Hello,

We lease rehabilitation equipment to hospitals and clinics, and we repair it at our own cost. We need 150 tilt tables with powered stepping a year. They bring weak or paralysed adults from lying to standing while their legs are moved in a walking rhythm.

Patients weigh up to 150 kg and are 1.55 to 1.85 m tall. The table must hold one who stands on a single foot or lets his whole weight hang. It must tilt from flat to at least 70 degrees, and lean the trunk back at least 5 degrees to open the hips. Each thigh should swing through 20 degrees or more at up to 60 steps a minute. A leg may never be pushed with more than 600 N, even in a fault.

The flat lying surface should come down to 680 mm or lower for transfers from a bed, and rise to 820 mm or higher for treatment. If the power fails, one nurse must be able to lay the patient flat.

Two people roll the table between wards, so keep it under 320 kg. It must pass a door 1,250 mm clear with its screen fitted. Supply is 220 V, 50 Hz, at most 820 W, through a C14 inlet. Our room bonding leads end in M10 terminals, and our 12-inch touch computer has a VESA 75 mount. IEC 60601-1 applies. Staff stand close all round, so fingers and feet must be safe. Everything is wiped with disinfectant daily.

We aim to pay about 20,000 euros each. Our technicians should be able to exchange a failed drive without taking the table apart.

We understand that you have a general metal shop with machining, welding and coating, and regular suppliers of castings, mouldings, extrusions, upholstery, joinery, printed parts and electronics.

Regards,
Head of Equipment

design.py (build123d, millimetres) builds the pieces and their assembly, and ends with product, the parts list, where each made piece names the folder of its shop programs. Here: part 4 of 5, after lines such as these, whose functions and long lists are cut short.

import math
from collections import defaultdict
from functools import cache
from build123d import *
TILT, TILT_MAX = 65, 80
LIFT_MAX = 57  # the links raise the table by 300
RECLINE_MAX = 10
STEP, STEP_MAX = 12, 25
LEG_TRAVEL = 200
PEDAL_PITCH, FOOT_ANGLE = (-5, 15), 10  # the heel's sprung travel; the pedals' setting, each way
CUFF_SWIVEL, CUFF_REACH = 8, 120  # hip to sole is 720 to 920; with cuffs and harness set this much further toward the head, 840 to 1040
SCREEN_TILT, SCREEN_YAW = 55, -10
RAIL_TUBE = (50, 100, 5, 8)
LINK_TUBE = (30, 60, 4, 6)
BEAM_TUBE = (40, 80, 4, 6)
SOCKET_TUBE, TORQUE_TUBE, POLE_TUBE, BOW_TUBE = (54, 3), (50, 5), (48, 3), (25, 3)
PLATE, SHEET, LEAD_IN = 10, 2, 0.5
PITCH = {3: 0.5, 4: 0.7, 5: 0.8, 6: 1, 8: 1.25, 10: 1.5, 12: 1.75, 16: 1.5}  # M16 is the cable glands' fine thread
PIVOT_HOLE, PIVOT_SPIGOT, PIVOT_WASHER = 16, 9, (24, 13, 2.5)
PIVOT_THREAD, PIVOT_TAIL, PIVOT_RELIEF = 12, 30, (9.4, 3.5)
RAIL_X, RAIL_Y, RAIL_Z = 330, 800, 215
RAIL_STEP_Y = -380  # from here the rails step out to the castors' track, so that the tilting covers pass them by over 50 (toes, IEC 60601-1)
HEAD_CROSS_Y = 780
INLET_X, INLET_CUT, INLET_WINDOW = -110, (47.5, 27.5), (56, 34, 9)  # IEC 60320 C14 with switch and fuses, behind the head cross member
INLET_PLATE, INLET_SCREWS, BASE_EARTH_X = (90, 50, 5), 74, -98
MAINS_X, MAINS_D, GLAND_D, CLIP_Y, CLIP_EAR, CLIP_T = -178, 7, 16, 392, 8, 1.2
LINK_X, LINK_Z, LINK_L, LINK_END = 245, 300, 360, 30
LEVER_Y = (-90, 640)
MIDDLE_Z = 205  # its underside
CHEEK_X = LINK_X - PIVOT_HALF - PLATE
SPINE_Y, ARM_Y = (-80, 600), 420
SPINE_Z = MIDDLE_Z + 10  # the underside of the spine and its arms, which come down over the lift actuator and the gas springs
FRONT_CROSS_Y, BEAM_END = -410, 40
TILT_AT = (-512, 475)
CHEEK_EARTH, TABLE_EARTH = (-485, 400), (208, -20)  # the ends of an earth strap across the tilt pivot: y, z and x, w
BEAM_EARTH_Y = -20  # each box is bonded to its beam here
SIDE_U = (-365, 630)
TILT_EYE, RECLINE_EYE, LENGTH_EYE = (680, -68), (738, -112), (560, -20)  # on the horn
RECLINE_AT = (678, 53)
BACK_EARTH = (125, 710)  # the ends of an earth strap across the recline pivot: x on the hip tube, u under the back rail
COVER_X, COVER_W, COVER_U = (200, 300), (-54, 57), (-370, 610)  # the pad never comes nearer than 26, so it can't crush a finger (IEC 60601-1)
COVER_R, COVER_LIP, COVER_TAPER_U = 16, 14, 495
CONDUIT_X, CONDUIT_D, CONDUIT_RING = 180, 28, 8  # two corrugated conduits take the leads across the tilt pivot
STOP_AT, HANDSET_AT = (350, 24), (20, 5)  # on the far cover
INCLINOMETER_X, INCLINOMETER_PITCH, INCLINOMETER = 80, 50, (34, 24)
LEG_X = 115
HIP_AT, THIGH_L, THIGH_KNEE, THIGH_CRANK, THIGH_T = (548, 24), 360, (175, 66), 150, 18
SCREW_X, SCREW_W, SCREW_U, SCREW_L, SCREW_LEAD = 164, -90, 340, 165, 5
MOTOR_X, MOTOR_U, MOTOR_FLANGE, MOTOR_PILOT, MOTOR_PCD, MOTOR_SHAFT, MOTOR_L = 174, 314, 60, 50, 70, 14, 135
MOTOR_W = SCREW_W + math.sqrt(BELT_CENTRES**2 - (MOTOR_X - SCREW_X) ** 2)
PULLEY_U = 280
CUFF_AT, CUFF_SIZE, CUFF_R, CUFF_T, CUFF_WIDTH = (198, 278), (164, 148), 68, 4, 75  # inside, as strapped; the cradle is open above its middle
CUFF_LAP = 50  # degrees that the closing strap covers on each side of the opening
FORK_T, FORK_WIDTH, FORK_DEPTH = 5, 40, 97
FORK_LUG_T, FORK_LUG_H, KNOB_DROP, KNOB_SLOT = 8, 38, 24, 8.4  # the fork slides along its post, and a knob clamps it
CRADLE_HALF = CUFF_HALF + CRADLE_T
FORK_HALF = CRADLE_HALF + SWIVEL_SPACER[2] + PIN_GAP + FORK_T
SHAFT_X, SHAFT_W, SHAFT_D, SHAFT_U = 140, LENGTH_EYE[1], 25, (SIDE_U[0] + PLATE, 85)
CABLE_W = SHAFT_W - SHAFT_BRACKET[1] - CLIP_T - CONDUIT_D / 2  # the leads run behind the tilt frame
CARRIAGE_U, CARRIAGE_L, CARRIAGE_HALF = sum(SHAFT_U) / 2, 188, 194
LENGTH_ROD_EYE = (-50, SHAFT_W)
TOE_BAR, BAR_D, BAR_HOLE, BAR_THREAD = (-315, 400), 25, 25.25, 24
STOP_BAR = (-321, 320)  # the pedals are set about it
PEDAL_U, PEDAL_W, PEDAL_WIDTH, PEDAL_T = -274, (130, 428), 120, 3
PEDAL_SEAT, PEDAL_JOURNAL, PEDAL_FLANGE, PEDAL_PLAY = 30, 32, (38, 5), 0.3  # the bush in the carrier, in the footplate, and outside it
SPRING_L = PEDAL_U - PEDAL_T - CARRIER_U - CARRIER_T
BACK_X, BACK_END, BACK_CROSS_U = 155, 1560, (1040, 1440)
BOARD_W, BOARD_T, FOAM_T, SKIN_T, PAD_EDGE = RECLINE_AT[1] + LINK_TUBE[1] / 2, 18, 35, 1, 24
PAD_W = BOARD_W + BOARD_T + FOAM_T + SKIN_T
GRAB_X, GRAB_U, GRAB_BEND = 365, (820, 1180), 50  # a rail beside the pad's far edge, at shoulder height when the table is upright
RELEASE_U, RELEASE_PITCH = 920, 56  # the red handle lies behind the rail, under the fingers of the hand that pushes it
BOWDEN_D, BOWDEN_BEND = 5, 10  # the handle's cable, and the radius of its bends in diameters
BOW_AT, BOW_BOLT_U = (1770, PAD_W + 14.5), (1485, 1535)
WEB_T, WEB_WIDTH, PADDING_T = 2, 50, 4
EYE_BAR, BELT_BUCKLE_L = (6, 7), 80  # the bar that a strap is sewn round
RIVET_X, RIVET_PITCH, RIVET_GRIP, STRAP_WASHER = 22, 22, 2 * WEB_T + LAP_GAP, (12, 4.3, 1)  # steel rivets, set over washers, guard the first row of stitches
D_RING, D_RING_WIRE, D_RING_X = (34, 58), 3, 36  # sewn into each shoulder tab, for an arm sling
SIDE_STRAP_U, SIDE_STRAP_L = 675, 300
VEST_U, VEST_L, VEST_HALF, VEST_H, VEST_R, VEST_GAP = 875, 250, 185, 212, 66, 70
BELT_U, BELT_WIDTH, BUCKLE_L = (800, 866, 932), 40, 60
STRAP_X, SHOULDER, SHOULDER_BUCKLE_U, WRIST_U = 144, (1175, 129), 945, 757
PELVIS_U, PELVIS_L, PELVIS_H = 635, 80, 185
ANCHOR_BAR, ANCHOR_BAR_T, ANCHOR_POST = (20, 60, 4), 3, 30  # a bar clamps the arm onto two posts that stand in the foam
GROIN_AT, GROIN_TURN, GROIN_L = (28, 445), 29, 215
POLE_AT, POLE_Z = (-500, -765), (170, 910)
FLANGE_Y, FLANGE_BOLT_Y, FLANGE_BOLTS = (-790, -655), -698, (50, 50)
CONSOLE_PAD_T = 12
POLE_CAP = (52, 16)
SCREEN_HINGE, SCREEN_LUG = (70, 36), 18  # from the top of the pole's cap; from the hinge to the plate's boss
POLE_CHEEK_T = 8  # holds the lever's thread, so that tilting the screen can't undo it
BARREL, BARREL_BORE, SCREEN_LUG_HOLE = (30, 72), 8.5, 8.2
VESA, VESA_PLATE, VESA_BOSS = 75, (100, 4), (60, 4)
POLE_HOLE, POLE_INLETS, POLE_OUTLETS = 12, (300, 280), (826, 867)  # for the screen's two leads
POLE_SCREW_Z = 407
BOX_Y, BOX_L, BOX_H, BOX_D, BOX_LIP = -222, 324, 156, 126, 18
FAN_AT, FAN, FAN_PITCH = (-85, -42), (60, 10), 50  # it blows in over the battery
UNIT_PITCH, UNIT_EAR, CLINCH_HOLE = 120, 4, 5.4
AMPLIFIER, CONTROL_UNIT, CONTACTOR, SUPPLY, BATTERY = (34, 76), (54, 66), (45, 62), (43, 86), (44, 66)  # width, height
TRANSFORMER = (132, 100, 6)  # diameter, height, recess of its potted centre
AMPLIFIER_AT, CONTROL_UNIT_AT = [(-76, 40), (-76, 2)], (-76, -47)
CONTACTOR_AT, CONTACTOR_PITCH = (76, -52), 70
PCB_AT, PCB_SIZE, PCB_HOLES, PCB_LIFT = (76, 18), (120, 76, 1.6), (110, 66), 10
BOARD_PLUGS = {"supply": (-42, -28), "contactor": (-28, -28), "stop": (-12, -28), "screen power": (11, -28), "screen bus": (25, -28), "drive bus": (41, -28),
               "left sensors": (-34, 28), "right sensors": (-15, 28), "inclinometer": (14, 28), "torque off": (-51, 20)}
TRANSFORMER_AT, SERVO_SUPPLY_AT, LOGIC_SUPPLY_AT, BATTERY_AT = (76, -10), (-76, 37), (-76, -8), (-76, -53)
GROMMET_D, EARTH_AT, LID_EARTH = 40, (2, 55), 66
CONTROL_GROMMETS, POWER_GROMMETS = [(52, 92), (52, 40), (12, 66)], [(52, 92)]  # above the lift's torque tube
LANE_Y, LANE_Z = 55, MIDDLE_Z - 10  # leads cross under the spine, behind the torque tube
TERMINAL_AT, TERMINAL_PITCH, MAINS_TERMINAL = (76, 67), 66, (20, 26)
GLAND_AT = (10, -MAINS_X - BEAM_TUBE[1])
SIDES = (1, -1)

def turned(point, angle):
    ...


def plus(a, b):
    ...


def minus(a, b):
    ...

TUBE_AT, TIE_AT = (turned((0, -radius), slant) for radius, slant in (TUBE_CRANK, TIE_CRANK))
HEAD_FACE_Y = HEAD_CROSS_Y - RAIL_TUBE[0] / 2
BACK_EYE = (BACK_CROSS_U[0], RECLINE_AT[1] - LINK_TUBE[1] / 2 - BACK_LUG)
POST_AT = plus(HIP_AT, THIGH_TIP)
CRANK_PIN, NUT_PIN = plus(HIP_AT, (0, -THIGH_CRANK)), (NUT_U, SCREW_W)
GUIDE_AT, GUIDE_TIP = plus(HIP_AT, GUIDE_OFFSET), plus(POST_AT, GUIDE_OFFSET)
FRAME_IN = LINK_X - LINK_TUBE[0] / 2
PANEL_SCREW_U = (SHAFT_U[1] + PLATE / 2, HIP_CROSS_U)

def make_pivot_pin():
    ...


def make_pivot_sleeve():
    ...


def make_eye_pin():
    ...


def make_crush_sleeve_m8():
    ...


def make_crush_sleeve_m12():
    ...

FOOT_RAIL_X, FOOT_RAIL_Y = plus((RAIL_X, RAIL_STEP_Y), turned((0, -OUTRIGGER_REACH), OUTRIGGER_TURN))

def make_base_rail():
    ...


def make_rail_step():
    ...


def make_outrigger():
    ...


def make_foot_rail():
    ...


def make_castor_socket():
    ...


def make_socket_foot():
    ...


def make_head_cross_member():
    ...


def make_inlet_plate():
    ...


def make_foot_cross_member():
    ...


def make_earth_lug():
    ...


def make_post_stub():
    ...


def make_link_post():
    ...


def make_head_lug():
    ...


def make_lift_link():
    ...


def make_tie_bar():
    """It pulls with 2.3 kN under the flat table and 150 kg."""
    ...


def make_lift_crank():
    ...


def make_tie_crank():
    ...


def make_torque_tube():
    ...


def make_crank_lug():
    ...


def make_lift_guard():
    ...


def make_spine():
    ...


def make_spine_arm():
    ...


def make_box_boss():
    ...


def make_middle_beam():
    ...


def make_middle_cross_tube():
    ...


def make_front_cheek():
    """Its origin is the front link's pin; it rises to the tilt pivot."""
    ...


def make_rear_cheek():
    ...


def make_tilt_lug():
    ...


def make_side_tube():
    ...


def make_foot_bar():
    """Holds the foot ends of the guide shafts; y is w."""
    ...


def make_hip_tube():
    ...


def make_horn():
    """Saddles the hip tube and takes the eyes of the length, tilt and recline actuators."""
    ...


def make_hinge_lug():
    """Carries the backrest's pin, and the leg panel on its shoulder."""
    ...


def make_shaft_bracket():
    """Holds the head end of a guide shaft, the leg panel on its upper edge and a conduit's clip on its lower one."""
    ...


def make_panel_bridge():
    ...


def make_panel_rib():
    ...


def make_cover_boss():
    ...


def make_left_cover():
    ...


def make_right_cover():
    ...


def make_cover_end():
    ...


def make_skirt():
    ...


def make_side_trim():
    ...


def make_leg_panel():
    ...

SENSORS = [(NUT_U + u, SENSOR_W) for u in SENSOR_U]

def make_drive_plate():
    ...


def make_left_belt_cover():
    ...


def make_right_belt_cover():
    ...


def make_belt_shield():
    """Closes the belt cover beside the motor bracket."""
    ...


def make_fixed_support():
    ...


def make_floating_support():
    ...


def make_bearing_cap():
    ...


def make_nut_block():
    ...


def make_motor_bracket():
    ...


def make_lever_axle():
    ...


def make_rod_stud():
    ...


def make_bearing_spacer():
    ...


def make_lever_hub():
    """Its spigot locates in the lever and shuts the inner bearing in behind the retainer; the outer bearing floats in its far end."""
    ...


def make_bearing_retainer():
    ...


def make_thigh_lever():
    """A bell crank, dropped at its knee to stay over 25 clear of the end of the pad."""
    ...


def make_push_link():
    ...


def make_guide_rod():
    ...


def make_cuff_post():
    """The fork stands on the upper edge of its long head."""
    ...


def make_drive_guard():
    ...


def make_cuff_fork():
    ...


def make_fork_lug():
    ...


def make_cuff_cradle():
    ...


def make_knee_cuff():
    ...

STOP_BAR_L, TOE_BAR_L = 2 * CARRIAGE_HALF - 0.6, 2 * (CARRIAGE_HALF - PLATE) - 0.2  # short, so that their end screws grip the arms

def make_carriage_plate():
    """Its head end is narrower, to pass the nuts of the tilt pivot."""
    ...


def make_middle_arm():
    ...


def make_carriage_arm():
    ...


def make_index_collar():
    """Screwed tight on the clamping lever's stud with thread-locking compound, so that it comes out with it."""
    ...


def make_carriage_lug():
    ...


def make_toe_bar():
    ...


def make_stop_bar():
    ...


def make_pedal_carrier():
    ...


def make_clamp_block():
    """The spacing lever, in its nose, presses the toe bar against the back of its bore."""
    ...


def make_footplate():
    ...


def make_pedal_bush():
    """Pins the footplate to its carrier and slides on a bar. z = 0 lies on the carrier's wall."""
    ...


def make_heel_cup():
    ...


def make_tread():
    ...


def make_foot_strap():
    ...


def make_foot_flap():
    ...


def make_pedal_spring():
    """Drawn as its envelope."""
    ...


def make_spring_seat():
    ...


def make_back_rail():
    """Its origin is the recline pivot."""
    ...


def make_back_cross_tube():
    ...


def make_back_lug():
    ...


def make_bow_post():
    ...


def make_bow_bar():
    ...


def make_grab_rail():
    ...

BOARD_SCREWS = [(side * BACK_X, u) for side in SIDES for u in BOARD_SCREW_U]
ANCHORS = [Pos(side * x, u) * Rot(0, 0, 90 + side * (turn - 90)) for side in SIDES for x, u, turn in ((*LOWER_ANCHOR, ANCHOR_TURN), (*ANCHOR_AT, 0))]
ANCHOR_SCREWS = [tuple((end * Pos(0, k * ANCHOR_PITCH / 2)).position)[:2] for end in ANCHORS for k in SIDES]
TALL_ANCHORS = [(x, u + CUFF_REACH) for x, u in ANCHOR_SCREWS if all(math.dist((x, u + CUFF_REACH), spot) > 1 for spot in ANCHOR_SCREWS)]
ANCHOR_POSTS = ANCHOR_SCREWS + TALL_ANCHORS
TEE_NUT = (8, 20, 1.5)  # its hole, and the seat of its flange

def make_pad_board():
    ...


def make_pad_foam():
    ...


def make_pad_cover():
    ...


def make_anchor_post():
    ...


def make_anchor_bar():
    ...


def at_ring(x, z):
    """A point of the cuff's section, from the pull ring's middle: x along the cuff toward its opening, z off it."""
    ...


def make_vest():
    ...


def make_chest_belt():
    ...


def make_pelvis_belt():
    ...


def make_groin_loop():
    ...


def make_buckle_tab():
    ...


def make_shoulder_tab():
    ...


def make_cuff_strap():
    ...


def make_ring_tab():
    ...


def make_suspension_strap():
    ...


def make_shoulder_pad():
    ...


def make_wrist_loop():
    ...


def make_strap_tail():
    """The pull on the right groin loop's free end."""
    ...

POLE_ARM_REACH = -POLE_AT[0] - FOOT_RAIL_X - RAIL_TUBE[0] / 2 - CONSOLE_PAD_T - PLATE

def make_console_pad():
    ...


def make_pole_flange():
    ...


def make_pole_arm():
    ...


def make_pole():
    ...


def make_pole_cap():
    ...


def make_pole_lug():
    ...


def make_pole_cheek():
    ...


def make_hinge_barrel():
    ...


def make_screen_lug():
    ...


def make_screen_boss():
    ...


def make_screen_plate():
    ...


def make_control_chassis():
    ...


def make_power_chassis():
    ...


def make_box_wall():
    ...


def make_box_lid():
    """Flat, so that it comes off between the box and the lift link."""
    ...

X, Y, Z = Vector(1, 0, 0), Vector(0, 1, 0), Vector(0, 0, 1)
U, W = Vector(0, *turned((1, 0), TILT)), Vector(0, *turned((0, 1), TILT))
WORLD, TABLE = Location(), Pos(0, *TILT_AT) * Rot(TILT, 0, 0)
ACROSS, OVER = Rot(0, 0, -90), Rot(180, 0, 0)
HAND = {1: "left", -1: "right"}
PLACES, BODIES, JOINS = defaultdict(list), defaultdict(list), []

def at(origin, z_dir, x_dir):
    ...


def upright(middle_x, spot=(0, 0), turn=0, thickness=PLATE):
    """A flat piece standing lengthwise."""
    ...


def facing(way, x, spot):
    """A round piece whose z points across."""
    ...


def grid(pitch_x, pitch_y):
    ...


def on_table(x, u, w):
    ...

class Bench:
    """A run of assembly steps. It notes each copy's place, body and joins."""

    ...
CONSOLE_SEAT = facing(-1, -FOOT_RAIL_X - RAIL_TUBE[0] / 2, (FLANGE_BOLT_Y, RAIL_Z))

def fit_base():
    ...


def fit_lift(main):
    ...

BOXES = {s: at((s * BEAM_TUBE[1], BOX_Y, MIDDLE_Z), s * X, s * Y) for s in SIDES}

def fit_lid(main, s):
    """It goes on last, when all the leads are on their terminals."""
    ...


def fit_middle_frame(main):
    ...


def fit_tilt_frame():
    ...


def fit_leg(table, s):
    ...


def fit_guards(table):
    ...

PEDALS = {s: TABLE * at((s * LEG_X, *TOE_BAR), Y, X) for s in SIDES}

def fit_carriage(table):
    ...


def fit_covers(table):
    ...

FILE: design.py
def fit_cuff(table, s):
    hand, centre = HAND[s], TABLE * Pos(s * LEG_X, *CUFF_AT)
    yoke, knob = Bench(f"{hand} fork"), (0, -FORK_DEPTH - KNOB_DROP)
    fork = yoke.put("Cuff fork", centre)
    yoke.put("Fork lug", centre * upright(s * (PLATE + FORK_LUG_T) / 2, knob, thickness=FORK_LUG_T), -W, weld=fork)
    for way in SIDES:
        yoke.put("Swivel bush", centre * facing(-way, way * (FORK_HALF - FORK_T), (0, 0)), travel=12, press=fork)
    thigh, sling = centre * Rot(CUFF_SWIVEL, 0, 0), Bench(f"{hand} cuff")
    cradle = sling.put("Cuff cradle", thigh)
    cuff = sling.put("Knee cuff", thigh, glue=cradle)  # the glue only keeps the padding in place
    hoop, (x, z) = thigh * Rot(0, 0, 90 + 90 * s), at_ring(0, WEB_T)
    pull = sling.put("Strap ring", hoop * Pos(x, 0, z) * Rot(0, -CUFF_LAP, 0))
    tab = sling.put("Ring tab", hoop, "threaded", tie=pull)
    sling.put("Cuff strap", hoop, "threaded", sew=[tab, cuff], tie=pull)  # sewn to the cuff's inner half only
    swivels = [thigh * facing(way, way * CRADLE_HALF, (0, 0)) for way in SIDES]
    for seat in swivels:
        sling.put("Swivel spacer", seat, travel=15)
    yoke.take(sling, W)
    for seat in swivels:
        yoke.put("Swivel screw", seat, travel=15, body=sling.body)
    table.take(yoke, W)
    seat = centre * facing(-s, -s * PLATE / 2, knob)
    for piece, z in (("Large washer", 0), ("Cuff knob", 2)):
        table.put(piece, seat * Pos(0, 0, z), [-25 * s * X, -120 * U, 200 * W], body=yoke.body)


def fit_backrest(main):
    back, rails, sleeves = Bench("backrest"), {}, []
    crosses = [TABLE * Pos(0, u, RECLINE_AT[1]) * ACROSS * Rot(0, 90, 0) for u in BACK_CROSS_U]
    lower = back.put("Back cross tube", crosses[0])
    back.put("Back lug", TABLE * upright(0, BACK_EYE), -W, weld=lower)
    for s in SIDES:
        rails[s] = back.put("Back rail", TABLE * Pos(s * BACK_X, *RECLINE_AT), s * X, weld=lower)
        sleeves.append(back.sleeve(TABLE, s * BACK_X, RECLINE_AT, rails[s]))
        for u in BOW_BOLT_U:
            back.crush(8, facing(s, s * BACK_X, (u, RECLINE_AT[1])), rails[s])
    back.put("Back cross tube", crosses[1], W, weld=rails.values())
    back.put("Grab rail", TABLE * Pos(0, 0, RECLINE_AT[1]), -X, weld=rails[-1])
    back.bushes(sleeves)
    release = TABLE * at((-GRAB_X, RELEASE_U, RECLINE_AT[1] - BOW_TUBE[0] / 2), -Z, Y)
    back.unit([("Release mount", release), ("Release handle", release)], -W)
    back.screws("Button screw M4x10", release * Pos(0, 0, UNIT_EAR), [(k * RELEASE_PITCH / 2, 0) for k in SIDES])
    for s in SIDES:
        back.plugs("Link plug", rails[s], TABLE * Pos(s * BACK_X, *RECLINE_AT), (-LINK_END, -1), (BACK_END - RECLINE_AT[0], 1))
        back.earth(TABLE * Pos(s * BACK_X, BACK_EARTH[1], RECLINE_AT[1] - LINK_TUBE[1] / 2) * OVER)
    bow = Bench("backrest", "bow")
    bar = bow.put("Bow bar", TABLE * facing(1, 0, BOW_AT))
    for s in SIDES:
        bow.put("Bow post", TABLE * upright(s * (BACK_X + (LINK_TUBE[0] + PLATE) / 2)), s * X, weld=bar)
    back.take(bow, U)
    for s in SIDES:
        for u in BOW_BOLT_U:
            back.put("Screw M8x40", TABLE * facing(-s, s * (BACK_X - LINK_TUBE[0] / 2), (u, RECLINE_AT[1])), travel=50)
    main.take(back, U)
    for s in SIDES:
        main.pivot(TABLE, s * BACK_X, RECLINE_AT, -s, "table")
    main.strut("Recline actuator", "recline actuator", TABLE, 0, RECLINE_EYE, BACK_EYE, -W)
    pad, seat = Bench("backrest", "pad"), TABLE * Pos(0, 0, BOARD_W)
    board = pad.put("Pad board", seat)
    for spot in BOARD_SCREWS:
        pad.put("Tee nut", seat * Pos(*spot, BOARD_T - TEE_NUT[2]), press=board)
    foam, posts = pad.put("Pad foam", seat, glue=board), {}
    for spot in ANCHOR_POSTS:
        pad.put("Tee nut", seat * Pos(*spot) * OVER, press=board)
        posts[spot] = pad.put("Anchor post", seat * Pos(*spot, BOARD_T))
    pad.put("Pad cover", seat, glue=[board, foam])  # its hem is also turned under and stapled
    for spot in TALL_ANCHORS:  # they close whichever holes are not in use
        pad.put("Anchor plug", TABLE * Pos(*spot, PAD_W), travel=20, press=posts[spot])
    main.take(pad, W)
    main.screws("Screw M6x75", seat * Pos(0, 0, -LINK_TUBE[1]) * Rot(0, 180, 0), BOARD_SCREWS, travel=80)


def fit_harness(main):
    harness, pad = Bench("backrest", "harness"), TABLE * Pos(0, 0, PAD_W)
    front = VEST_H + WEB_T

    def rivets(bench, piece, face, grip):
        for k in SIDES:
            head = face * Pos(0, k * RIVET_PITCH / 2)
            washer = bench.put("Strap washer", head * Pos(0, 0, -grip) * OVER, travel=20)
            bench.put(piece, head, travel=20, stake=washer)

    def buckle(place, piece, ground):
        """A push-button buckle in a doubled, riveted tab, both of whose ends are sewn to ground."""
        unit, eye = Bench("backrest", f"buckle {len(PLACES['Belt buckle']) + 1}"), place * Pos(EYE_BAR[0] - BELT_BUCKLE_L / 2, 0, -WEB_T) * Rot(0, 0, 180)
        body, *_ = unit.unit([(part, place) for part in ("Belt buckle", "Buckle button", "Buckle tongue")], W)
        rings = [unit.put("D ring", eye * Pos(D_RING_X, 0, WEB_T + D_RING_WIRE / 2) * Rot(0, -20, 0))] if piece == "Shoulder tab" else []
        unit.put(piece, eye, "threaded", sew=ground, tie=rings)
        rivets(unit, "Strap rivet", eye * Pos(RIVET_X, 0, RIVET_GRIP), RIVET_GRIP)
        harness.take(unit, W)
        return body

    vest = harness.put("Vest", pad * Pos(0, VEST_U))
    belts = []
    for u in BELT_U:
        harness.put("Chest buckle", pad * Pos(0, u, front))
        belts.append(harness.put("Chest belt", pad * Pos(0, u), "threaded", sew=vest))
    straps = [harness.put("Side strap", pad * at((s * (VEST_HALF + 1.5 * WEB_T) + WEB_T / 2, SIDE_STRAP_U, PELVIS_H / 2), -X, Z), s * X, sew=belts[0]) for s in SIDES]
    pelvis = harness.put("Pelvis belt", pad * Pos(0, PELVIS_U), -U, 200, sew=straps)  # the two groin loops close it
    for s in SIDES:
        rivets(harness, "Belt rivet", pad * facing(s, s * (VEST_HALF + 2 * WEB_T), (PELVIS_U, PELVIS_H / 2)), WEB_T + PADDING_T)
    harness.put("Anchor strap", pad, -W, sew=[pelvis, vest])
    lines, buckles = {s: pad * Pos(s * STRAP_X, 0) * Rot(0, 0, 90) for s in SIDES}, {}
    for s in SIDES:
        crotch = pad * Pos(s * GROIN_AT[0], GROIN_AT[1]) * Rot(0, 0, -90 - s * GROIN_TURN)
        buckle(crotch * Pos(BELT_BUCKLE_L / 2 - GROIN_L, 0, PELVIS_H + WEB_T), "Buckle tab", pelvis)
        loop = harness.put("Groin loop", crotch, "threaded", sew=pelvis)
        corner = pad * Pos(s * (VEST_HALF - VEST_R), WRIST_U, VEST_H - VEST_R) * Rot(0, s * 45, 0)
        harness.put("Wrist loop", corner * Pos(0, 0, VEST_R) * Rot(0, 0, 90), sew=vest)
        buckles[s] = buckle(lines[s] * Pos(SHOULDER_BUCKLE_U, 0, front + RIVET_GRIP), "Shoulder tab", vest)
    harness.put("Strap tail", pad * Pos(0, 0, PELVIS_H + RIVET_GRIP), sew=loop)
    main.take(harness, W, 300)
    for end in ANCHORS:
        main.put("Anchor bar", pad * end * Pos(0, 0, WEB_T), travel=40)
    main.screws("Button screw M6x60", pad * Pos(0, 0, WEB_T + ANCHOR_BAR_T), ANCHOR_SCREWS, travel=65)
    for s in SIDES:
        strap = main.put("Suspension strap", lines[s], "threaded", sew=vest, tie=["Bow bar-1", buckles[s]])
        main.put("Shoulder pad", lines[s], s * X, 120, sew=strap)


def fit_console(main):
    console, seat = Bench("base", "console"), CONSOLE_SEAT * Pos(0, 0, CONSOLE_PAD_T)
    flange = console.put("Pole flange", seat)
    arm = console.put("Pole arm", Pos(POLE_AT[0] + POLE_ARM_REACH, POLE_AT[1], RAIL_Z) * Rot(0, 0, 90), -X, weld=flange)
    pole = console.put("Pole", Pos(*POLE_AT, POLE_Z[0]), -X, weld=arm)
    top = Pos(*POLE_AT, POLE_Z[1]) * Rot(0, 0, SCREEN_YAW)
    cap = console.put("Pole cap", top, weld=pole)
    head = top * at((0, POLE_CHEEK_T - PLATE / 2, POLE_CAP[1]), Y, -X)
    hinge = head * Pos(*SCREEN_HINGE)
    lug = console.put("Pole lug", head, Z, weld=cap)
    console.put("Pole cheek", head * Pos(0, 0, -PLATE - POLE_CHEEK_T), Z, weld=cap)
    console.put("Hinge barrel", hinge * Pos(0, 0, PLATE), weld=lug)
    for heights, way in ((POLE_INLETS, 1), (POLE_OUTLETS, -1)):
        for z in heights:
            console.put("Cable sleeve", facing(way, POLE_AT[0] + way * POLE_TUBE[0] / 2, (POLE_AT[1], z)), travel=20, press=pole)
    console.put("Pole plug", Pos(*POLE_AT, POLE_Z[0]) * OVER, press=pole)
    console.put("Screw M4x10", at((POLE_AT[0], POLE_AT[1] - POLE_TUBE[0] / 2, POLE_SCREW_Z), -Y, X))
    main.take(console, -X)
    main.screws("Screw M8x20", seat * Pos(0, 0, PLATE), grid(*FLANGE_BOLTS))
    screen, tilted = Bench("screen"), hinge * Rot(0, 0, -SCREEN_TILT)
    back = tilted * at((0, SCREEN_LUG + VESA_BOSS[1], -PLATE / 2), Y, -Z)
    plate = screen.put("Screen plate", back)
    boss = screen.put("Screen boss", back * OVER, weld=plate)
    screen.put("Screen lug", tilted * Pos(0, 0, -PLATE), -back.z_axis.direction, weld=boss)
    JOINS.append([*screen.unit([(piece, back * Pos(0, 0, VESA_PLATE[1])) for piece in ("Touch computer", "Touch glass")], back.z_axis.direction), "glue"])
    screen.screws("Screw M4x10", back * OVER, grid(VESA, VESA))
    main.take(screen, back.z_axis.direction)
    main.put("Screen lever", hinge * Pos(0, 0, PLATE + BARREL[1]) * Rot(0, 0, -90))


def fit_all():
    main = fit_base()
    fit_lift(main)
    fit_middle_frame(main)
    table = fit_tilt_frame()
    fit_carriage(table)
    for s in SIDES:
        fit_leg(table, s)
    table.strut("Length actuator", "length actuator", TABLE, 0, LENGTH_EYE, LENGTH_ROD_EYE, -W)
    fit_guards(table)
    main.take(table, W, 400)
    for s in SIDES:
        main.pivot(TABLE, s * LINK_X, (0, 0), s, "middle frame")
    main.eye_pin(PLACES["Tilt actuator rod"][0], "tilt actuator rod")
    main.body = "table"
    fit_covers(main)
    for s in SIDES:
        fit_cuff(main, s)
    main.body = "backrest"
    fit_backrest(main)
    fit_harness(main)
    main.body = "base"
    fit_console(main)
    for s in SIDES:
        fit_lid(main, s)
    return main.steps


# ======== Motion

def hinge(name, on, moves, spot, axis=X, **more):
    return {"name": name, "type": "hinge", "on": on, "moves": moves, "at": spot, "axis": axis, **more}


def slide(name, on, moves, spot, axis, **more):
    return {"name": name, "type": "slide", "on": on, "moves": moves, "at": spot, "axis": axis, **more}


def loop(first, second, spot):
    return {"between": [first, second], "at": spot, "axis": X}


def drive(joint, by, rated, peak, speed, brake):
    return {"joint": joint, "by": by, "rated": rated, "peak": peak, "speed": speed, "brake": brake}


def mechanism():
    front, rear = ((y, LINK_Z) for y in LEVER_Y)
    barrel = PLACES["Hinge barrel"][0]
    worm = lambda axis: [f"{axis} actuator-1", f"{axis} actuator rod-1"]
    joints = [
        hinge("lift", "base", "front lever", [0, *front], -X, range=[0, LIFT_MAX], holds_by=worm("Lift")),
        hinge("level", "front lever", "middle frame", [0, *minus(front, (LINK_L, 0))]),
        hinge("tilt", "middle frame", "table", [0, *TILT_AT], range=[-TILT, TILT_MAX - TILT], holds_by=worm("Tilt")),
        hinge("recline", "table", "backrest", on_table(0, *RECLINE_AT), -X, range=[0, RECLINE_MAX], holds_by=worm("Recline")),
        slide("leg length", "table", "carriage", on_table(0, CARRIAGE_U, SHAFT_W), -U, range=[-LEG_TRAVEL / 2, LEG_TRAVEL / 2], holds_by=worm("Length")),
        hinge("screen", "base", "screen", barrel.position, barrel.z_axis.direction, range=[SCREEN_TILT - 90, SCREEN_TILT], holds_by=["Screen lug-1", "Pole lug-1"]),
    ]
    stops = [{"joint": "screen", "at": angle, "between": ["Screen boss-1", "Pole lug-1"]} for angle in (SCREEN_TILT - 90, SCREEN_TILT)]
    loops, couples, springs = [], [], []
    # The tilt's figure is that of the flat table; its arm falls from 270 to 172 upright, where the load is least
    # Servos: 0.64 N m x 1.5 through the 5 mm lead on a crank of 150, less 15%, give 154 N m. The amplifiers limit that to 140, or 390 N at the cuff,
    # and trip at 430 N whatever is set. Without power each brake holds 370 N m.
    # The length actuator holds 4000 N, but its load-limit switches stop it at 400
    drives = [
        drive("lift", worm("Lift"), 1450, 1450, 1.9, True),
        drive("tilt", worm("Tilt"), 2150, 2150, 2.7, True),
        drive("recline", worm("Recline"), 680, 680, 2, True),
        drive("leg length", worm("Length"), 4000, 4000, 8, True),
    ]
    struts = [("Lift actuator", 0, "lift actuator", "base", "front lever"), ("Tilt actuator", 0, "tilt actuator", "middle frame", "table"),
              ("Recline actuator", 0, "recline actuator", "table", "backrest"), ("Length actuator", 0, "length actuator", "table", "carriage"),
              *(("Gas spring", k, f"{HAND[s]} gas spring", "base", "front lever") for k, s in enumerate(SIDES))]
    for piece, k, body, on, moves in struts:
        eye, rod_eye = PLACES[piece][k], PLACES[f"{piece} rod"][k]
        joints += [hinge(f"{body} eye", on, body, eye.position), slide(f"{body} stroke", body, f"{body} rod", rod_eye.position, eye.y_axis.direction)]
        loops.append(loop(f"{body} rod", moves, rod_eye.position))
    for k, (stem, wheel) in enumerate(zip(PLACES["Castor stem"], PLACES["Castor wheel"]), 1):  # each pedal locks both joints inside its castor
        joints += [hinge(f"castor {k} swivel", "base", f"castor {k}", stem.position, Z), hinge(f"wheel {k}", f"castor {k}", f"wheel {k}", wheel.position, wheel.z_axis.direction)]
    pedal_half, undone = PEDAL_WIDTH / 2 + PEDAL_PLAY + PEDAL_FLANGE[1], 360 * PLATE / PITCH[8]
    joints.append(hinge("foot angle", "carriage", "toe bar", on_table(0, *STOP_BAR), range=[-FOOT_ANGLE, FOOT_ANGLE],
                        after={f"{hand} lock": undone for hand in HAND.values()}, holds_by=["Index collar-1", "Carriage arm-1"]))
    stops += [{"joint": "foot angle", "at": way * FOOT_ANGLE, "between": ["Clamping lever-1", "Carriage arm-1"]} for way in SIDES]
    spacing = [PLATE / 2 + pedal_half - LEG_X, CARRIAGE_HALF - PLATE - pedal_half - LEG_X]
    for k, s in enumerate(SIDES, 1):
        hand, x, pedal = HAND[s], s * LEG_X, PEDALS[s]
        joints += [
            hinge(f"{hand} rear lever", "base", f"{hand} rear lever", [s * LINK_X, *rear], -X),
            hinge(f"{hand} tie bar", "front lever", f"{hand} tie bar", [s * LINK_X, *plus(front, TIE_AT)]),
            hinge(f"{hand} step", "table", f"{hand} thigh", on_table(x, *HIP_AT), -X, range=[-STEP, STEP_MAX - STEP]),
            hinge(f"{hand} post", f"{hand} thigh", f"{hand} post", on_table(x, *POST_AT)),
            hinge(f"{hand} guide rod", "table", f"{hand} guide rod", on_table(x, *GUIDE_AT)),
            hinge(f"{hand} push link", f"{hand} thigh", f"{hand} push link", on_table(x, *CRANK_PIN)),
            slide(f"{hand} nut", "table", f"{hand} nut", on_table(s * SCREW_X, *NUT_PIN), U),
            hinge(f"{hand} screw", "table", f"{hand} screw", on_table(s * SCREW_X, SCREW_U, SCREW_W), U),
            hinge(f"{hand} rotor", "table", f"{hand} rotor", on_table(s * MOTOR_X, MOTOR_U, MOTOR_W), U),
            slide(f"{hand} cuff reach", f"{hand} post", f"{hand} fork", on_table(x, CUFF_AT[0], CUFF_AT[1] - FORK_DEPTH - KNOB_DROP), U,
                  range=[0, CUFF_REACH], holds_by=[f"Fork lug-{k}", f"Cuff post-{k}"]),
            hinge(f"{hand} cuff", f"{hand} fork", f"{hand} cuff", on_table(x, *CUFF_AT), -X, range=[-5, CUFF_SWIVEL + STEP_MAX], holds_by="load"),
            hinge(f"{hand} lock", "toe bar", f"{hand} lock", on_table(s * TOE_BAR_L / 2, *TOE_BAR), s * X, type="screw", pitch=PITCH[8], range=[0, undone]),
            slide(f"{hand} spacing", "toe bar", f"{hand} carrier", pedal.position, s * X, range=spacing, holds_by=[f"Spacing lever-{k}", "Toe bar-1"]),
            hinge(f"{hand} pedal", f"{hand} carrier", f"{hand} pedal", pedal.position, range=PEDAL_PITCH, holds_by="load"),
        ]
        loops += [loop("middle frame", f"{hand} rear lever", [s * LINK_X, *minus(rear, (LINK_L, 0))]),
                  loop(f"{hand} tie bar", f"{hand} rear lever", [s * LINK_X, *plus(rear, TIE_AT)]),
                  loop(f"{hand} guide rod", f"{hand} post", on_table(x, *GUIDE_TIP)),
                  loop(f"{hand} push link", f"{hand} nut", on_table(x, *NUT_PIN))]
        couples += [{"follows": f"{hand} screw", "drive": f"{hand} nut", "ratio": -360 / SCREW_LEAD, "between": [f"Ball screw-{k}", f"Ball nut-{k}"], "unit": True},
                    {"follows": f"{hand} rotor", "drive": f"{hand} screw", "between": [f"Motor pulley-{k}", f"Screw pulley-{k}"], "belt": f"Toothed belt-{k}"}]
        stops += [{"joint": f"{hand} pedal", "at": end, "between": [f"Footplate-{k}", f"Pedal bush-{4 * k}"]} for end in PEDAL_PITCH]
        stops += [{"joint": f"{hand} spacing", "at": end, "between": [f"Pedal bush-{4 * k - (way > 0)}", arm]}
                  for end, way, arm in zip(spacing, (-s, s), ("Middle arm-1", f"Carriage arm-{k}"))]
        stops += [{"joint": f"{hand} cuff reach", "at": end, "between": [f"Cuff knob-{k}", f"Cuff post-{k}"]} for end in (0, CUFF_REACH)]
        spring = PLACES["Pedal spring"][k - 1]
        springs.append({"copy": f"Pedal spring-{k}", "from": [f"{hand} carrier", spring.position], "to": [f"{hand} pedal", spring.position + (SPRING_L - 4) * U]})
        drives.append(drive(f"{hand} step", [f"Servo motor-{k}", f"Servo rotor-{k}"], 140, 140, 62, True))
    return {"joints": joints, "loops": loops, "stops": stops, "couples": couples, "springs": springs, "drives": drives}


def stride(lead):
    """One leg flexed with its heel up, the other straight on a level pedal; 0 is mid-step."""
    leg = lambda way: {"step": way * STEP, "cuff": 2 * max(way, 0) * STEP, "pedal": max(way, 0) * (PEDAL_PITCH[1] - 1)}
    return {f"{HAND[s]} {joint}": angle for s in SIDES for joint, angle in leg(s * lead).items()}


# ======== Cables

def laid(body, corners, radius):
    """A stretch that is tied to one body: straight runs with rounded corners. The ties are left out."""
    points = [Vector(corner) for corner in corners]
    runs = [b - a for a, b in zip(points, points[1:])]
    room = [run.length * (0.96 if k in (0, len(runs) - 1) else 0.48) for k, run in enumerate(runs)]
    ways = [run.normalized() for run in runs]
    through = [(points[0], ways[0])]
    for k, corner in enumerate(points[1:-1]):
        back = min(radius * math.tan(math.radians(ways[k].get_angle(ways[k + 1])) / 2) + 1, *room[k:k + 2])
        through += [(corner - ways[k] * back, ways[k]), (corner + ways[k + 1] * back, ways[k + 1])]
    return [[body, [round(v, 1) for v in point], [round(v, 3) for v in way]] for point, way in through + [(points[-1], ways[-1])]]


def cable(d, *stretches, finish="black rubber", bend=4):
    return {"d": d, "finish": finish, "through": [point for body, corners in stretches for point in laid(body, corners, bend * d)]}


def within(frame, *points):
    return [(frame * Pos(*point)).position for point in points]

def from_control(start, grommet, place):
    """From a terminal in the control box out through one of a grommet's seven places."""
    y, z = plus(CONTROL_GROMMETS[grommet], turned((9 if place else 0, 0), 60 * place))
    high = max(z, start[2] + 28)
    return within(BOXES[1], start, (*start[:2], high), (BOX_L / 2 - 18, y, z), (BOX_L / 2 + 45, y, z))


def under_spine(start, end, place):
    """From one x to another, in one of the lanes."""
    return [(x, LANE_Y + 6 * place, LANE_Z) for x in (start, end)]


def plug(name, shift=0):
    return *plus(PCB_AT, plus(BOARD_PLUGS[name], (shift, 0))), PCB_LIFT + PCB_SIZE[2]


def across_pivot(s, x=0, z=0):
    """A line through one conduit: in its clip on the middle frame, and in its clip on the table."""
    x, high = s * CONDUIT_X + x, MIDDLE_Z + BEAM_TUBE[1] + CLIP_T + CONDUIT_D / 2 + z
    return [(x, FRONT_CROSS_Y + y, high) for y in (30, -20)], within(TABLE, *[(x, PANEL_SCREW_U[0] + u, CABLE_W - z) for u in (-30, 30)])


def conduit(s):
    low, high = across_pivot(s)
    return cable(CONDUIT_D, ("middle frame", low), ("table", high), finish="grey plastic")


def to_table(d, start, grommet, place, s, seat, run, *more):
    """Over the boxes, through one of the eight seats in the conduit at side s, and on along the table."""
    out, (low, high) = from_control(start, grommet, place), across_pivot(s, *turned((CONDUIT_RING, 0), 45 * seat))
    last, (x, _, top) = out[-1], low[0]
    across = under_spine(last.X, x, place)
    over = [(x, last.Y, top)] if x > 0 else [*across, (*across[1][:2], top)]
    return cable(d, ("middle frame", [*out, *over, low[1]]), ("table", [high[0], high[1] + 20 * U, *within(TABLE, *run)]), *more)


def gland(piece, spot, way):
    """The lead's last stretch, into an actuator."""
    return piece.lower(), within(PLACES[piece][0], tuple(Vector(spot) + 12 * way), spot)


def terminal(spot, unit, x=0, y=0):
    """On top of a unit in one of the boxes."""
    return *plus(spot, (x, y)), SHEET + unit[1]


def controller(x, y):
    return terminal(CONTROL_UNIT_AT, CONTROL_UNIT, x, y)


def contactor(x, y):
    return terminal(CONTACTOR_AT, CONTACTOR, x, y)


def mains(x):
    return terminal(TERMINAL_AT, MAINS_TERMINAL, x)


def jumper(d, box, a, b):
    """A lead that stays in its box."""
    high = max(BOX_D - 14, a[2] + 17, b[2] + 17)
    return cable(d, ("middle frame", within(BOXES[box], a, (*a[:2], high), (*b[:2], high), b)))


def supply_leads():
    power = lambda *points: within(BOXES[-1], *points)
    winding = lambda x, y: terminal(TRANSFORMER_AT, TRANSFORMER, x, y)
    servo_supply = lambda x, y: terminal(SERVO_SUPPLY_AT, SUPPLY, x, y)
    logic_supply = lambda x: terminal(LOGIC_SUPPLY_AT, SUPPLY, x)
    battery = lambda x: terminal(BATTERY_AT, BATTERY, x, 8)
    # The mains lead's free span lies parallel to the lift links and is as long, so the lift doesn't pull on it
    (y, z), depth, clip = GLAND_AT, HEAD_CROSS_Y + 8, SPINE_Z - MAINS_D / 2 - CLIP_T
    base = [(INLET_X - INLET_CUT[0] / 2, depth, RAIL_Z), (MAINS_X, depth, RAIL_Z), (MAINS_X, HEAD_FACE_Y - 42, RAIL_Z), (MAINS_X, HEAD_FACE_Y - 52, RAIL_Z - 10)]
    frame = [(MAINS_X, CLIP_Y + 30, clip - 10), (MAINS_X, CLIP_Y + 20, clip), (MAINS_X, CLIP_Y - 40, clip),
             *power((-BOX_L / 2 - 60, y, z), (-BOX_L / 2 + 25, y, z), (*mains(0)[:2], z), mains(0))]
    leads = [cable(MAINS_D, ("base", base), ("middle frame", frame), finish="grey rubber"), jumper(5, -1, mains(15), winding(15, 30)),
             jumper(5, -1, winding(-35, 15), servo_supply(35, -12)), jumper(5, -1, winding(-35, -15), logic_supply(35)),
             jumper(5, -1, logic_supply(15), battery(35)),
             jumper(3, 1, controller(-40, 12), plug("drive bus", -3)), jumper(4, 1, controller(-40, -12), plug("supply")),
             jumper(3, 1, contactor(0, 0), plug("contactor")), jumper(3, 1, controller(35, 12), plug("stop", 3)), jumper(5, 1, controller(-25, -12), contactor(0, -10))]
    for place, load, source, shift in ((3, contactor(15, 0), servo_supply(0, 0), -5), (4, controller(5, -12), battery(0), 5)):  # 48 V and 24 V
        out, spot = from_control(load, 2, place), plus(POWER_GROMMETS[0], (shift, 3))
        inside = power((-BOX_L / 2 - 45, *spot), (20 - BOX_L / 2, *spot), (*source[:2], BOX_D - 18), source)
        leads.append(cable(6, ("middle frame", out + under_spine(out[-1].X, inside[0].X, place + 4) + inside)))
    x, y, z = FAN_AT[0] + FAN[0] / 2, FAN_AT[1] - 20, BOX_D - FAN[1] / 2
    for s, source in ((1, controller(42, 0)), (-1, logic_supply(44))):
        leads.append(cable(4, ("middle frame", within(BOXES[s], (x, y, z), (x + 55, y, z), (x + 55, source[1], z - 12), (*source[:2], z - 12), source))))
    return leads


def earth_leads():
    green = lambda *stretches: cable(3, *stretches, finish="green rubber")
    tag, lid = plus(EARTH_AT, (6.5, 0)), (-6.5, LID_EARTH)
    leads = [green(("base", [(BASE_EARTH_X - 6, HEAD_CROSS_Y + 3, RAIL_Z), (BASE_EARTH_X - 6, HEAD_FACE_Y + RAIL_TUBE[2] + 2, RAIL_Z)])),
             green(("middle frame", within(BOXES[-1], mains(-15), (*mains(-15)[:2], 50), (*tag, 50), (*tag, SHEET + 2))))]
    for s in SIDES:
        leads.append(green(("middle frame", within(BOXES[s], (*minus(EARTH_AT, (6.5, 0)), SHEET + 2), (*lid, 30), (-60, LID_EARTH + 2, 62), (*lid, 94), (*lid, BOX_D - 2)))))
        (y, z), (x, w), beside = CHEEK_EARTH, TABLE_EARTH, s * (CHEEK_X - 2.5)
        leads.append(green(("middle frame", [(beside, y + 4.5, z), (beside - s * 8, y + 22, z + 4)]), ("table", within(TABLE, (s * (x - 6), SHAFT_U[1] - 16, w), (s * (x - 6), SHAFT_U[1] - 2, w)))))
        stud, (y, z) = (*minus(EARTH_AT, (0, 6.5)), SHEET + 2), plus(POWER_GROMMETS[0], (0, 9))
        out = from_control(stud, 0, 2.5) if s > 0 else within(BOXES[s], stud, (*stud[:2], z), (20 - BOX_L / 2, y, z), (-BOX_L / 2 - 45, y, z))
        x, top = s * (BEAM_TUBE[0] + BEAM_TUBE[1]) / 2, MIDDLE_Z + BEAM_TUBE[1] + 2
        leads.append(green(("middle frame", [*out, (out[-1].X, BEAM_EARTH_Y, top), (x + s * 4.5, BEAM_EARTH_Y, top)])))
        x, u, w = s * BACK_EARTH[0], BACK_EARTH[1], RECLINE_AT[1] - LINK_TUBE[1] / 2
        leads.append(green(("table", within(TABLE, (x, SIDE_U[1] + 2, -4.5), (x, SIDE_U[1] + 8, -30))), ("backrest", within(TABLE, (s * BACK_X, u - 6, w - 25), (s * BACK_X, u - 6, w - 2)))))
    return leads


def leg_leads(s):
    n = int(s > 0)  # its amplifier and its grommet
    amplifier = lambda x: terminal(AMPLIFIER_AT[n], AMPLIFIER, x)
    leads = [jumper(5, 1, amplifier(-10), contactor(-15, -8 * s)), jumper(3, 1, amplifier(-30), plug("drive bus", 3 * n)), jumper(3, 1, amplifier(3), plug("torque off", s))]
    for place, (d, shift, u) in enumerate(((7, -10, MOTOR_U + 70), (6, 10, MOTOR_U + 102))):  # motor, encoder
        x, w = s * MOTOR_X + shift, MOTOR_W + MOTOR_FLANGE / 2 + 10
        leads.append(to_table(d, amplifier(25 + shift), n, place, s, 4 * place, [(x, PULLEY_U - 40, w), (x, u, w)]))
    for k, (u, w) in enumerate(SENSORS):
        out = s * (FRAME_IN + 25 + 4 * k)
        run = [(out, PULLEY_U - 40, w), (out, u, w), (s * (FRAME_IN + 10), u, w)]
        leads.append(to_table(3, plug(f"{HAND[s]} sensors", 4 * k - 4), n, 2 + k, s, 2 * k - 1, run))
    return leads


def control_leads():
    inside, outside, (u, w) = 20 - COVER_X[1], -COVER_X[1] - 10, HANDSET_AT
    bend = SIDE_U[1] + 60
    return [to_table(4, plug("inclinometer"), 1, 5, 1, 5, [(50, 210, CABLE_W), (50, bend, CABLE_W), (INCLINOMETER_X, bend, 0), (INCLINOMETER_X, SIDE_U[1] + INCLINOMETER[1], 0)]),
            to_table(4, plug("stop"), 0, 5, -1, 5, [(inside, 200, CABLE_W), (inside, STOP_AT[0] - 60, STOP_AT[1]), (inside, STOP_AT[0] - 8, STOP_AT[1])]),
            to_table(4, controller(20, 12), 0, 6, -1, 2, [(-240, 150, -125), (outside, 150, -125), (outside, 150, w), (outside, u + 75, w)])]


def actuator_leads():
    tilt, lift = from_control(controller(20, -12), 2, 1), from_control(controller(35, -12), 2, 2)
    over_beam = [(tilt[-1].X, 15, 300), (32, 15, 300), (32, -110, 300), (32, -110, 165), (0, -290, 165)]
    far_arm = [*under_spine(100, -70, 11), (-95, 160, 265), (-205, ARM_Y - 90, 272), (-205, ARM_Y - 25, 276), (-46, ARM_Y, 262)]
    slack = [(-46, ARM_Y - 70, 262), (-46, 160, 236), (-46, 160, 185), (-46, 200, 185)]  # ends no farther from the motor raised than lowered
    return [to_table(6, controller(-10, 12), 1, 6, 1, 2, [(60, 220, CABLE_W), (60, 560, CABLE_W), (60, 690, -100)], gland("Recline actuator", (20, 55, 0), X)),
            to_table(6, controller(5, 12), 2, 0, 1, 6, [(40, 200, CABLE_W), (40, 440, CABLE_W)], gland("Length actuator", (0, 55, 22), Z)),
            cable(6, ("middle frame", tilt + over_beam), gland("Tilt actuator", (0, 30, -60), -Y)),
            cable(6, ("middle frame", lift + far_arm + slack), gland("Lift actuator", (-95, 62, -6), Z))]


def release_cable():
    """The Bowden cable from the tilt actuator's quick release to the red handle. It bows freely from the actuator to the conduit."""
    (low, high), inside = across_pivot(-1, 0, -CONDUIT_RING), 18 - COVER_X[1]
    (x, y, top), bow = low[0], BOWDEN_BEND * BOWDEN_D
    frame = [(x + bow + 4, y + bow, top), (x, y + bow, top), low[1]]
    run = within(TABLE, (inside, 220, -50), (inside, COVER_TAPER_U, -45), (inside, COVER_U[1], -10))
    rail = within(PLACES["Release mount"][0], (GRAB_U[0] - RELEASE_U, 25, 4), (-60, 0, 18), (8 - RELEASE_PITCH / 2, 0, 18))
    return cable(BOWDEN_D, ("tilt actuator", within(PLACES["Tilt actuator"][0], (-9, 65, 34), (-14, 65, 34))), ("middle frame", frame),
                 ("table", [high[0], high[1] + 25 * U, *run]), ("backrest", rail), bend=BOWDEN_BEND)


def screen_lead(n, name):
    """Along the far link and rail, and up inside the pole."""
    out, lane, (x, y) = from_control(plug(name), 2, 5 + n), 7 * n, POLE_AT
    beside, low, rise = -BEAM_TUBE[1] - BOX_D - 9, MIDDLE_Z + 12 + lane, lane - 372
    inner, outer, under = 4 - FRAME_IN, -LINK_X - 23, -240 - lane
    rail_x, foot_x, rail_z, post_y = -RAIL_X - lane, -FOOT_RAIL_X - lane, RAIL_Z + RAIL_TUBE[1] / 2 + 3, LEVER_Y[0] - 40 + lane
    frame = [*out, *under_spine(out[-1].X, beside, 9 + n), (beside, 20, low), (beside, rise, low), (beside, rise, 250)]
    link = [(inner, -280, LINK_Z + 5 - lane), (inner, under, LINK_Z + 5 - lane), (inner, under, LINK_Z - 45),
            (outer, under, LINK_Z - 45), (outer, under, LINK_Z + 5 + lane), (outer, -200, LINK_Z + 5 + lane)]
    base = [(-300, post_y, LINK_Z + 20), (rail_x, post_y, LINK_Z + 20), (rail_x, -200, rail_z), (rail_x, RAIL_STEP_Y, rail_z), (foot_x, FOOT_RAIL_Y, rail_z),
            (foot_x, y + 60, rail_z), (foot_x, y, POLE_INLETS[n]), (x + 4 - lane, y, POLE_INLETS[n]), (x - 3 + lane, y, POLE_OUTLETS[n]), (x - 30, y, POLE_OUTLETS[n])]
    socket = within(PLACES["Touch computer"][0], *[(-10 - 45 * n, -68, z) for z in (-10, 0)])
    return cable(4, ("middle frame", frame), ("front lever", link), ("base", base), ("screen", socket))


def wiring():
    return [*supply_leads(), *earth_leads(), *leg_leads(1), *leg_leads(-1), *control_leads(), *actuator_leads(),
            screen_lead(0, "screen power"), screen_lead(1, "screen bus"), release_cable(), conduit(1), conduit(-1)]


# ======== Table of pieces

CASTOR = "twin-wheel medical swivel castor 125, stem M12 x 20, total brake, 150 kg rolling, 300 kg standing"
LIFT_ACTUATOR = "electric linear actuator 24 V 8 A, 8000 N, 7 mm/s, stroke 212, Hall feedback, IPX6, with a position switch closed from 44 mm out"
TILT_ACTUATOR = "electric linear actuator 24 V 10 A, 8000 N, 12 mm/s, stroke 350, Hall feedback, IPX6, with damped quick release for a Bowden cable and a position switch open from 304 mm out"
RECLINE_ACTUATOR = "electric linear actuator 24 V 4 A, 4000 N, 6 mm/s, stroke 32, Hall feedback, IPX6"
LENGTH_ACTUATOR = "electric linear actuator 24 V 4 A, 4000 N, 8 mm/s, stroke 200, Hall feedback, IPX6, with load-limit switches that stop it at 400 N either way and leave the way back free"
GAS_SPRING = "gas spring 14/28 with charging valve, rod extension and clevises, stroke 250, length 908, 2100 N"
BALL_SCREW = "ball screw and nut 16 x 5, thread 165 long, 13.5 kN"
ANGULAR_BEARING = "sealed angular contact ball bearing 7001, 12 x 28 x 8"
PROFILE_RAIL = "profile rail and carriage 15, flanged, 150 long, 11.4 kN"
SERVO = "servo motor 48 V 200 W, 0.64 N m at 5.2 A, 3000 rpm, 60 mm flange, 17-bit encoder, 24 V power-off brake 1.3 N m"
BUCKLE = "push-button belt buckle 50 mm with adjuster tongue"
COMPUTER = "touch panel computer 12 inch, 24 V 25 W, VESA 75"
STOP_BUTTON = "latching mushroom stop switch, 16 mm panel hole, two NC contacts, 24 V 3 A"
RELEASE = "release handle for a 5 mm Bowden cable, with return spring and a saddle for a 25 mm rail"


def made(material, finish, *names):
    planned = {"Pivot pin": {"threads": [thread(PIVOT_THREAD, (0, 0, -PIVOT_SPIGOT - PIVOT_RELIEF[1]), (0, 0, -PIVOT_TAIL), True)]}}
    return {name: {"folder": name.lower().replace(" ", "_"), "material": material, "finish": finish, **planned.get(name, {})} for name in names}


def bought(name, material, finish, grams, threads=None):
    return {"bought": name, "material": material, "finish": finish, "grams": grams, **({"threads": threads} if threads else {})}


def thread(d, start, end, male=False, pitch=None):
    return {"male": male, "d": d, "pitch": pitch or PITCH[d], "from": start, "to": end}


def tapped(d, spots, start, end):
    return [thread(d, (*spot, start), (*spot, end)) for spot in spots]


if __name__ == "__main__":
    ORDER = fit_all()
    assembly = Compound(children=[
        *[place * make_base_rail() for place in PLACES["Base rail"]],  # Base rail
        *[place * make_rail_step() for place in PLACES["Rail step"]],  # Rail step
        *[place * make_foot_rail() for place in PLACES["Foot rail"]],  # Foot rail
        *[place * make_outrigger() for place in PLACES["Outrigger"]],  # Outrigger
        *[place * make_castor_socket() for place in PLACES["Castor socket"]],  # Castor socket
        *[place * make_socket_foot() for place in PLACES["Socket foot"]],  # Socket foot
        *[place * make_head_cross_member() for place in PLACES["Head cross member"]],  # Head cross member
        *[place * make_foot_cross_member() for place in PLACES["Foot cross member"]],  # Foot cross member
        *[place * make_earth_lug() for place in PLACES["Earth lug"]],  # Earth lug
        *[place * make_post_stub() for place in PLACES["Post stub"]],  # Post stub
        *[place * make_link_post() for place in PLACES["Link post"]],  # Link post
        *[place * make_head_lug() for place in PLACES["Head lug"]],  # Head lug
        *[place * make_lift_link() for place in PLACES["Lift link"]],  # Lift link
        *[place * make_lift_crank() for place in PLACES["Lift crank"]],  # Lift crank
        *[place * make_tie_crank() for place in PLACES["Tie crank"]],  # Tie crank
        *[place * make_torque_tube() for place in PLACES["Torque tube"]],  # Torque tube
        *[place * make_crank_lug() for place in PLACES["Crank lug"]],  # Crank lug
        *[place * make_lift_guard() for place in PLACES["Lift guard"]],  # Lift guard
        *[place * make_tie_bar() for place in PLACES["Tie bar"]],  # Tie bar
        *[place * make_pivot_sleeve() for place in PLACES["Pivot sleeve"]],  # Pivot sleeve
        *[place * make_crush_sleeve_m8() for place in PLACES["Crush sleeve M8"]],  # Crush sleeve M8
        *[place * make_crush_sleeve_m12() for place in PLACES["Crush sleeve M12"]],  # Crush sleeve M12
        *[place * make_spine() for place in PLACES["Spine"]],  # Spine
        *[place * make_spine_arm() for place in PLACES["Spine arm"]],  # Spine arm
        *[place * make_middle_beam() for place in PLACES["Middle beam"]],  # Middle beam
        *[place * make_box_boss() for place in PLACES["Box boss"]],  # Box boss
        *[place * make_middle_cross_tube() for place in PLACES["Middle cross tube"]],  # Middle cross tube
        *[place * make_front_cheek() for place in PLACES["Front cheek"]],  # Front cheek
        *[place * make_rear_cheek() for place in PLACES["Rear cheek"]],  # Rear cheek
        *[place * make_tilt_lug() for place in PLACES["Tilt lug"]],  # Tilt lug
        *[place * make_side_tube() for place in PLACES["Side tube"]],  # Side tube
        *[place * make_foot_bar() for place in PLACES["Foot bar"]],  # Foot bar
        *[place * make_hip_tube() for place in PLACES["Hip tube"]],  # Hip tube
        *[place * make_horn() for place in PLACES["Horn"]],  # Horn
        *[place * make_hinge_lug() for place in PLACES["Hinge lug"]],  # Hinge lug
        *[place * make_shaft_bracket() for place in PLACES["Shaft bracket"]],  # Shaft bracket
        *[place * make_panel_bridge() for place in PLACES["Panel bridge"]],  # Panel bridge
        *[place * make_cover_boss() for place in PLACES["Cover boss"]],  # Cover boss
        *[place * make_skirt() for place in PLACES["Skirt"]],  # Skirt
        *[place * make_back_rail() for place in PLACES["Back rail"]],  # Back rail
        *[place * make_back_cross_tube() for place in PLACES["Back cross tube"]],  # Back cross tube
        *[place * make_back_lug() for place in PLACES["Back lug"]],  # Back lug
        *[place * make_bow_post() for place in PLACES["Bow post"]],  # Bow post
        *[place * make_bow_bar() for place in PLACES["Bow bar"]],  # Bow bar
        *[place * make_grab_rail() for place in PLACES["Grab rail"]],  # Grab rail
        *[place * make_console_pad() for place in PLACES["Console pad"]],  # Console pad
        *[place * make_pole_flange() for place in PLACES["Pole flange"]],  # Pole flange
        *[place * make_pole_arm() for place in PLACES["Pole arm"]],  # Pole arm
        *[place * make_pole() for place in PLACES["Pole"]],  # Pole
        *[place * make_pole_cap() for place in PLACES["Pole cap"]],  # Pole cap
        *[place * make_pole_lug() for place in PLACES["Pole lug"]],  # Pole lug
        *[place * make_pole_cheek() for place in PLACES["Pole cheek"]],  # Pole cheek
        *[place * make_hinge_barrel() for place in PLACES["Hinge barrel"]],  # Hinge barrel
        *[place * make_screen_lug() for place in PLACES["Screen lug"]],  # Screen lug
        *[place * make_screen_boss() for place in PLACES["Screen boss"]],  # Screen boss
        *[place * make_screen_plate() for place in PLACES["Screen plate"]],  # Screen plate
        *[place * make_pedal_carrier() for place in PLACES["Pedal carrier"]],  # Pedal carrier
        *[place * make_clamp_block() for place in PLACES["Clamp block"]],  # Clamp block
        *[place * make_left_cover() for place in PLACES["Left cover"]],  # Left cover
        *[place * make_right_cover() for place in PLACES["Right cover"]],  # Right cover
        *[place * make_cover_end() for place in PLACES["Cover end"]],  # Cover end
        *[place * make_side_trim() for place in PLACES["Side trim"]],  # Side trim
        *[place * make_leg_panel() for place in PLACES["Leg panel"]],  # Leg panel
        *[place * make_panel_rib() for place in PLACES["Panel rib"]],  # Panel rib
        *[place * make_drive_guard() for place in PLACES["Drive guard"]],  # Drive guard
        *[place * make_belt_shield() for place in PLACES["Belt shield"]],  # Belt shield
        *[place * make_inlet_plate() for place in PLACES["Inlet plate"]],  # Inlet plate
        *[place * make_control_chassis() for place in PLACES["Control chassis"]],  # Control chassis
        *[place * make_power_chassis() for place in PLACES["Power chassis"]],  # Power chassis
        *[place * make_box_wall() for place in PLACES["Box wall"]],  # Box wall
        *[place * make_box_lid() for place in PLACES["Box lid"]],  # Box lid
        *[place * make_carriage_plate() for place in PLACES["Carriage plate"]],  # Carriage plate
        *[place * make_carriage_arm() for place in PLACES["Carriage arm"]],  # Carriage arm
        *[place * make_middle_arm() for place in PLACES["Middle arm"]],  # Middle arm
        *[place * make_carriage_lug() for place in PLACES["Carriage lug"]],  # Carriage lug
        *[place * make_bearing_cap() for place in PLACES["Bearing cap"]],  # Bearing cap
        *[place * make_bearing_retainer() for place in PLACES["Bearing retainer"]],  # Bearing retainer
        *[place * make_motor_bracket() for place in PLACES["Motor bracket"]],  # Motor bracket
        *[place * make_push_link() for place in PLACES["Push link"]],  # Push link
        *[place * make_guide_rod() for place in PLACES["Guide rod"]],  # Guide rod
        *[place * make_pivot_pin() for place in PLACES["Pivot pin"]],  # Pivot pin
        *[place * make_eye_pin() for place in PLACES["Eye pin"]],  # Eye pin
        *[place * make_lever_axle() for place in PLACES["Lever axle"]],  # Lever axle
        *[place * make_rod_stud() for place in PLACES["Rod stud"]],  # Rod stud
        *[place * make_bearing_spacer() for place in PLACES["Bearing spacer"]],  # Bearing spacer
        *[place * make_toe_bar() for place in PLACES["Toe bar"]],  # Toe bar
        *[place * make_stop_bar() for place in PLACES["Stop bar"]],  # Stop bar
        *[place * make_index_collar() for place in PLACES["Index collar"]],  # Index collar
        *[place * make_cuff_fork() for place in PLACES["Cuff fork"]],  # Cuff fork
        *[place * make_fork_lug() for place in PLACES["Fork lug"]],  # Fork lug
        *[place * make_drive_plate() for place in PLACES["Drive plate"]],  # Drive plate
        *[place * make_fixed_support() for place in PLACES["Fixed support"]],  # Fixed support
        *[place * make_floating_support() for place in PLACES["Floating support"]],  # Floating support
        *[place * make_nut_block() for place in PLACES["Nut block"]],  # Nut block
        *[place * make_thigh_lever() for place in PLACES["Thigh lever"]],  # Thigh lever
        *[place * make_lever_hub() for place in PLACES["Lever hub"]],  # Lever hub
        *[place * make_cuff_post() for place in PLACES["Cuff post"]],  # Cuff post
        *[place * make_footplate() for place in PLACES["Footplate"]],  # Footplate
        *[place * make_heel_cup() for place in PLACES["Heel cup"]],  # Heel cup
        *[place * make_cuff_cradle() for place in PLACES["Cuff cradle"]],  # Cuff cradle
        *[place * make_pedal_spring() for place in PLACES["Pedal spring"]],  # Pedal spring
        *[place * make_spring_seat() for place in PLACES["Spring seat"]],  # Spring seat
        *[place * make_pedal_bush() for place in PLACES["Pedal bush"]],  # Pedal bush
        *[place * make_left_belt_cover() for place in PLACES["Left belt cover"]],  # Left belt cover
        *[place * make_right_belt_cover() for place in PLACES["Right belt cover"]],  # Right belt cover
        *[place * make_tread() for place in PLACES["Tread"]],  # Tread
        *[place * make_pad_board() for place in PLACES["Pad board"]],  # Pad board
        *[place * make_pad_foam() for place in PLACES["Pad foam"]],  # Pad foam
        *[place * make_pad_cover() for place in PLACES["Pad cover"]],  # Pad cover
        *[place * make_anchor_post() for place in PLACES["Anchor post"]],  # Anchor post
        *[place * make_anchor_bar() for place in PLACES["Anchor bar"]],  # Anchor bar
        *[place * make_knee_cuff() for place in PLACES["Knee cuff"]],  # Knee cuff
        *[place * make_cuff_strap() for place in PLACES["Cuff strap"]],  # Cuff strap
        *[place * make_ring_tab() for place in PLACES["Ring tab"]],  # Ring tab
        *[place * make_foot_strap() for place in PLACES["Foot strap"]],  # Foot strap
        *[place * make_foot_flap() for place in PLACES["Foot flap"]],  # Foot flap
        *[place * make_vest() for place in PLACES["Vest"]],  # Vest
        *[place * make_chest_belt() for place in PLACES["Chest belt"]],  # Chest belt
        *[place * make_pelvis_belt() for place in PLACES["Pelvis belt"]],  # Pelvis belt
        *[place * make_groin_loop() for place in PLACES["Groin loop"]],  # Groin loop
        *[place * make_buckle_tab() for place in PLACES["Buckle tab"]],  # Buckle tab
        *[place * make_shoulder_tab() for place in PLACES["Shoulder tab"]],  # Shoulder tab
        *[place * make_suspension_strap() for place in PLACES["Suspension strap"]],  # Suspension strap
        *[place * make_shoulder_pad() for place in PLACES["Shoulder pad"]],  # Shoulder pad
        *[place * make_wrist_loop() for place in PLACES["Wrist loop"]],  # Wrist loop
        *[place * make_strap_tail() for place in PLACES["Strap tail"]],  # Strap tail
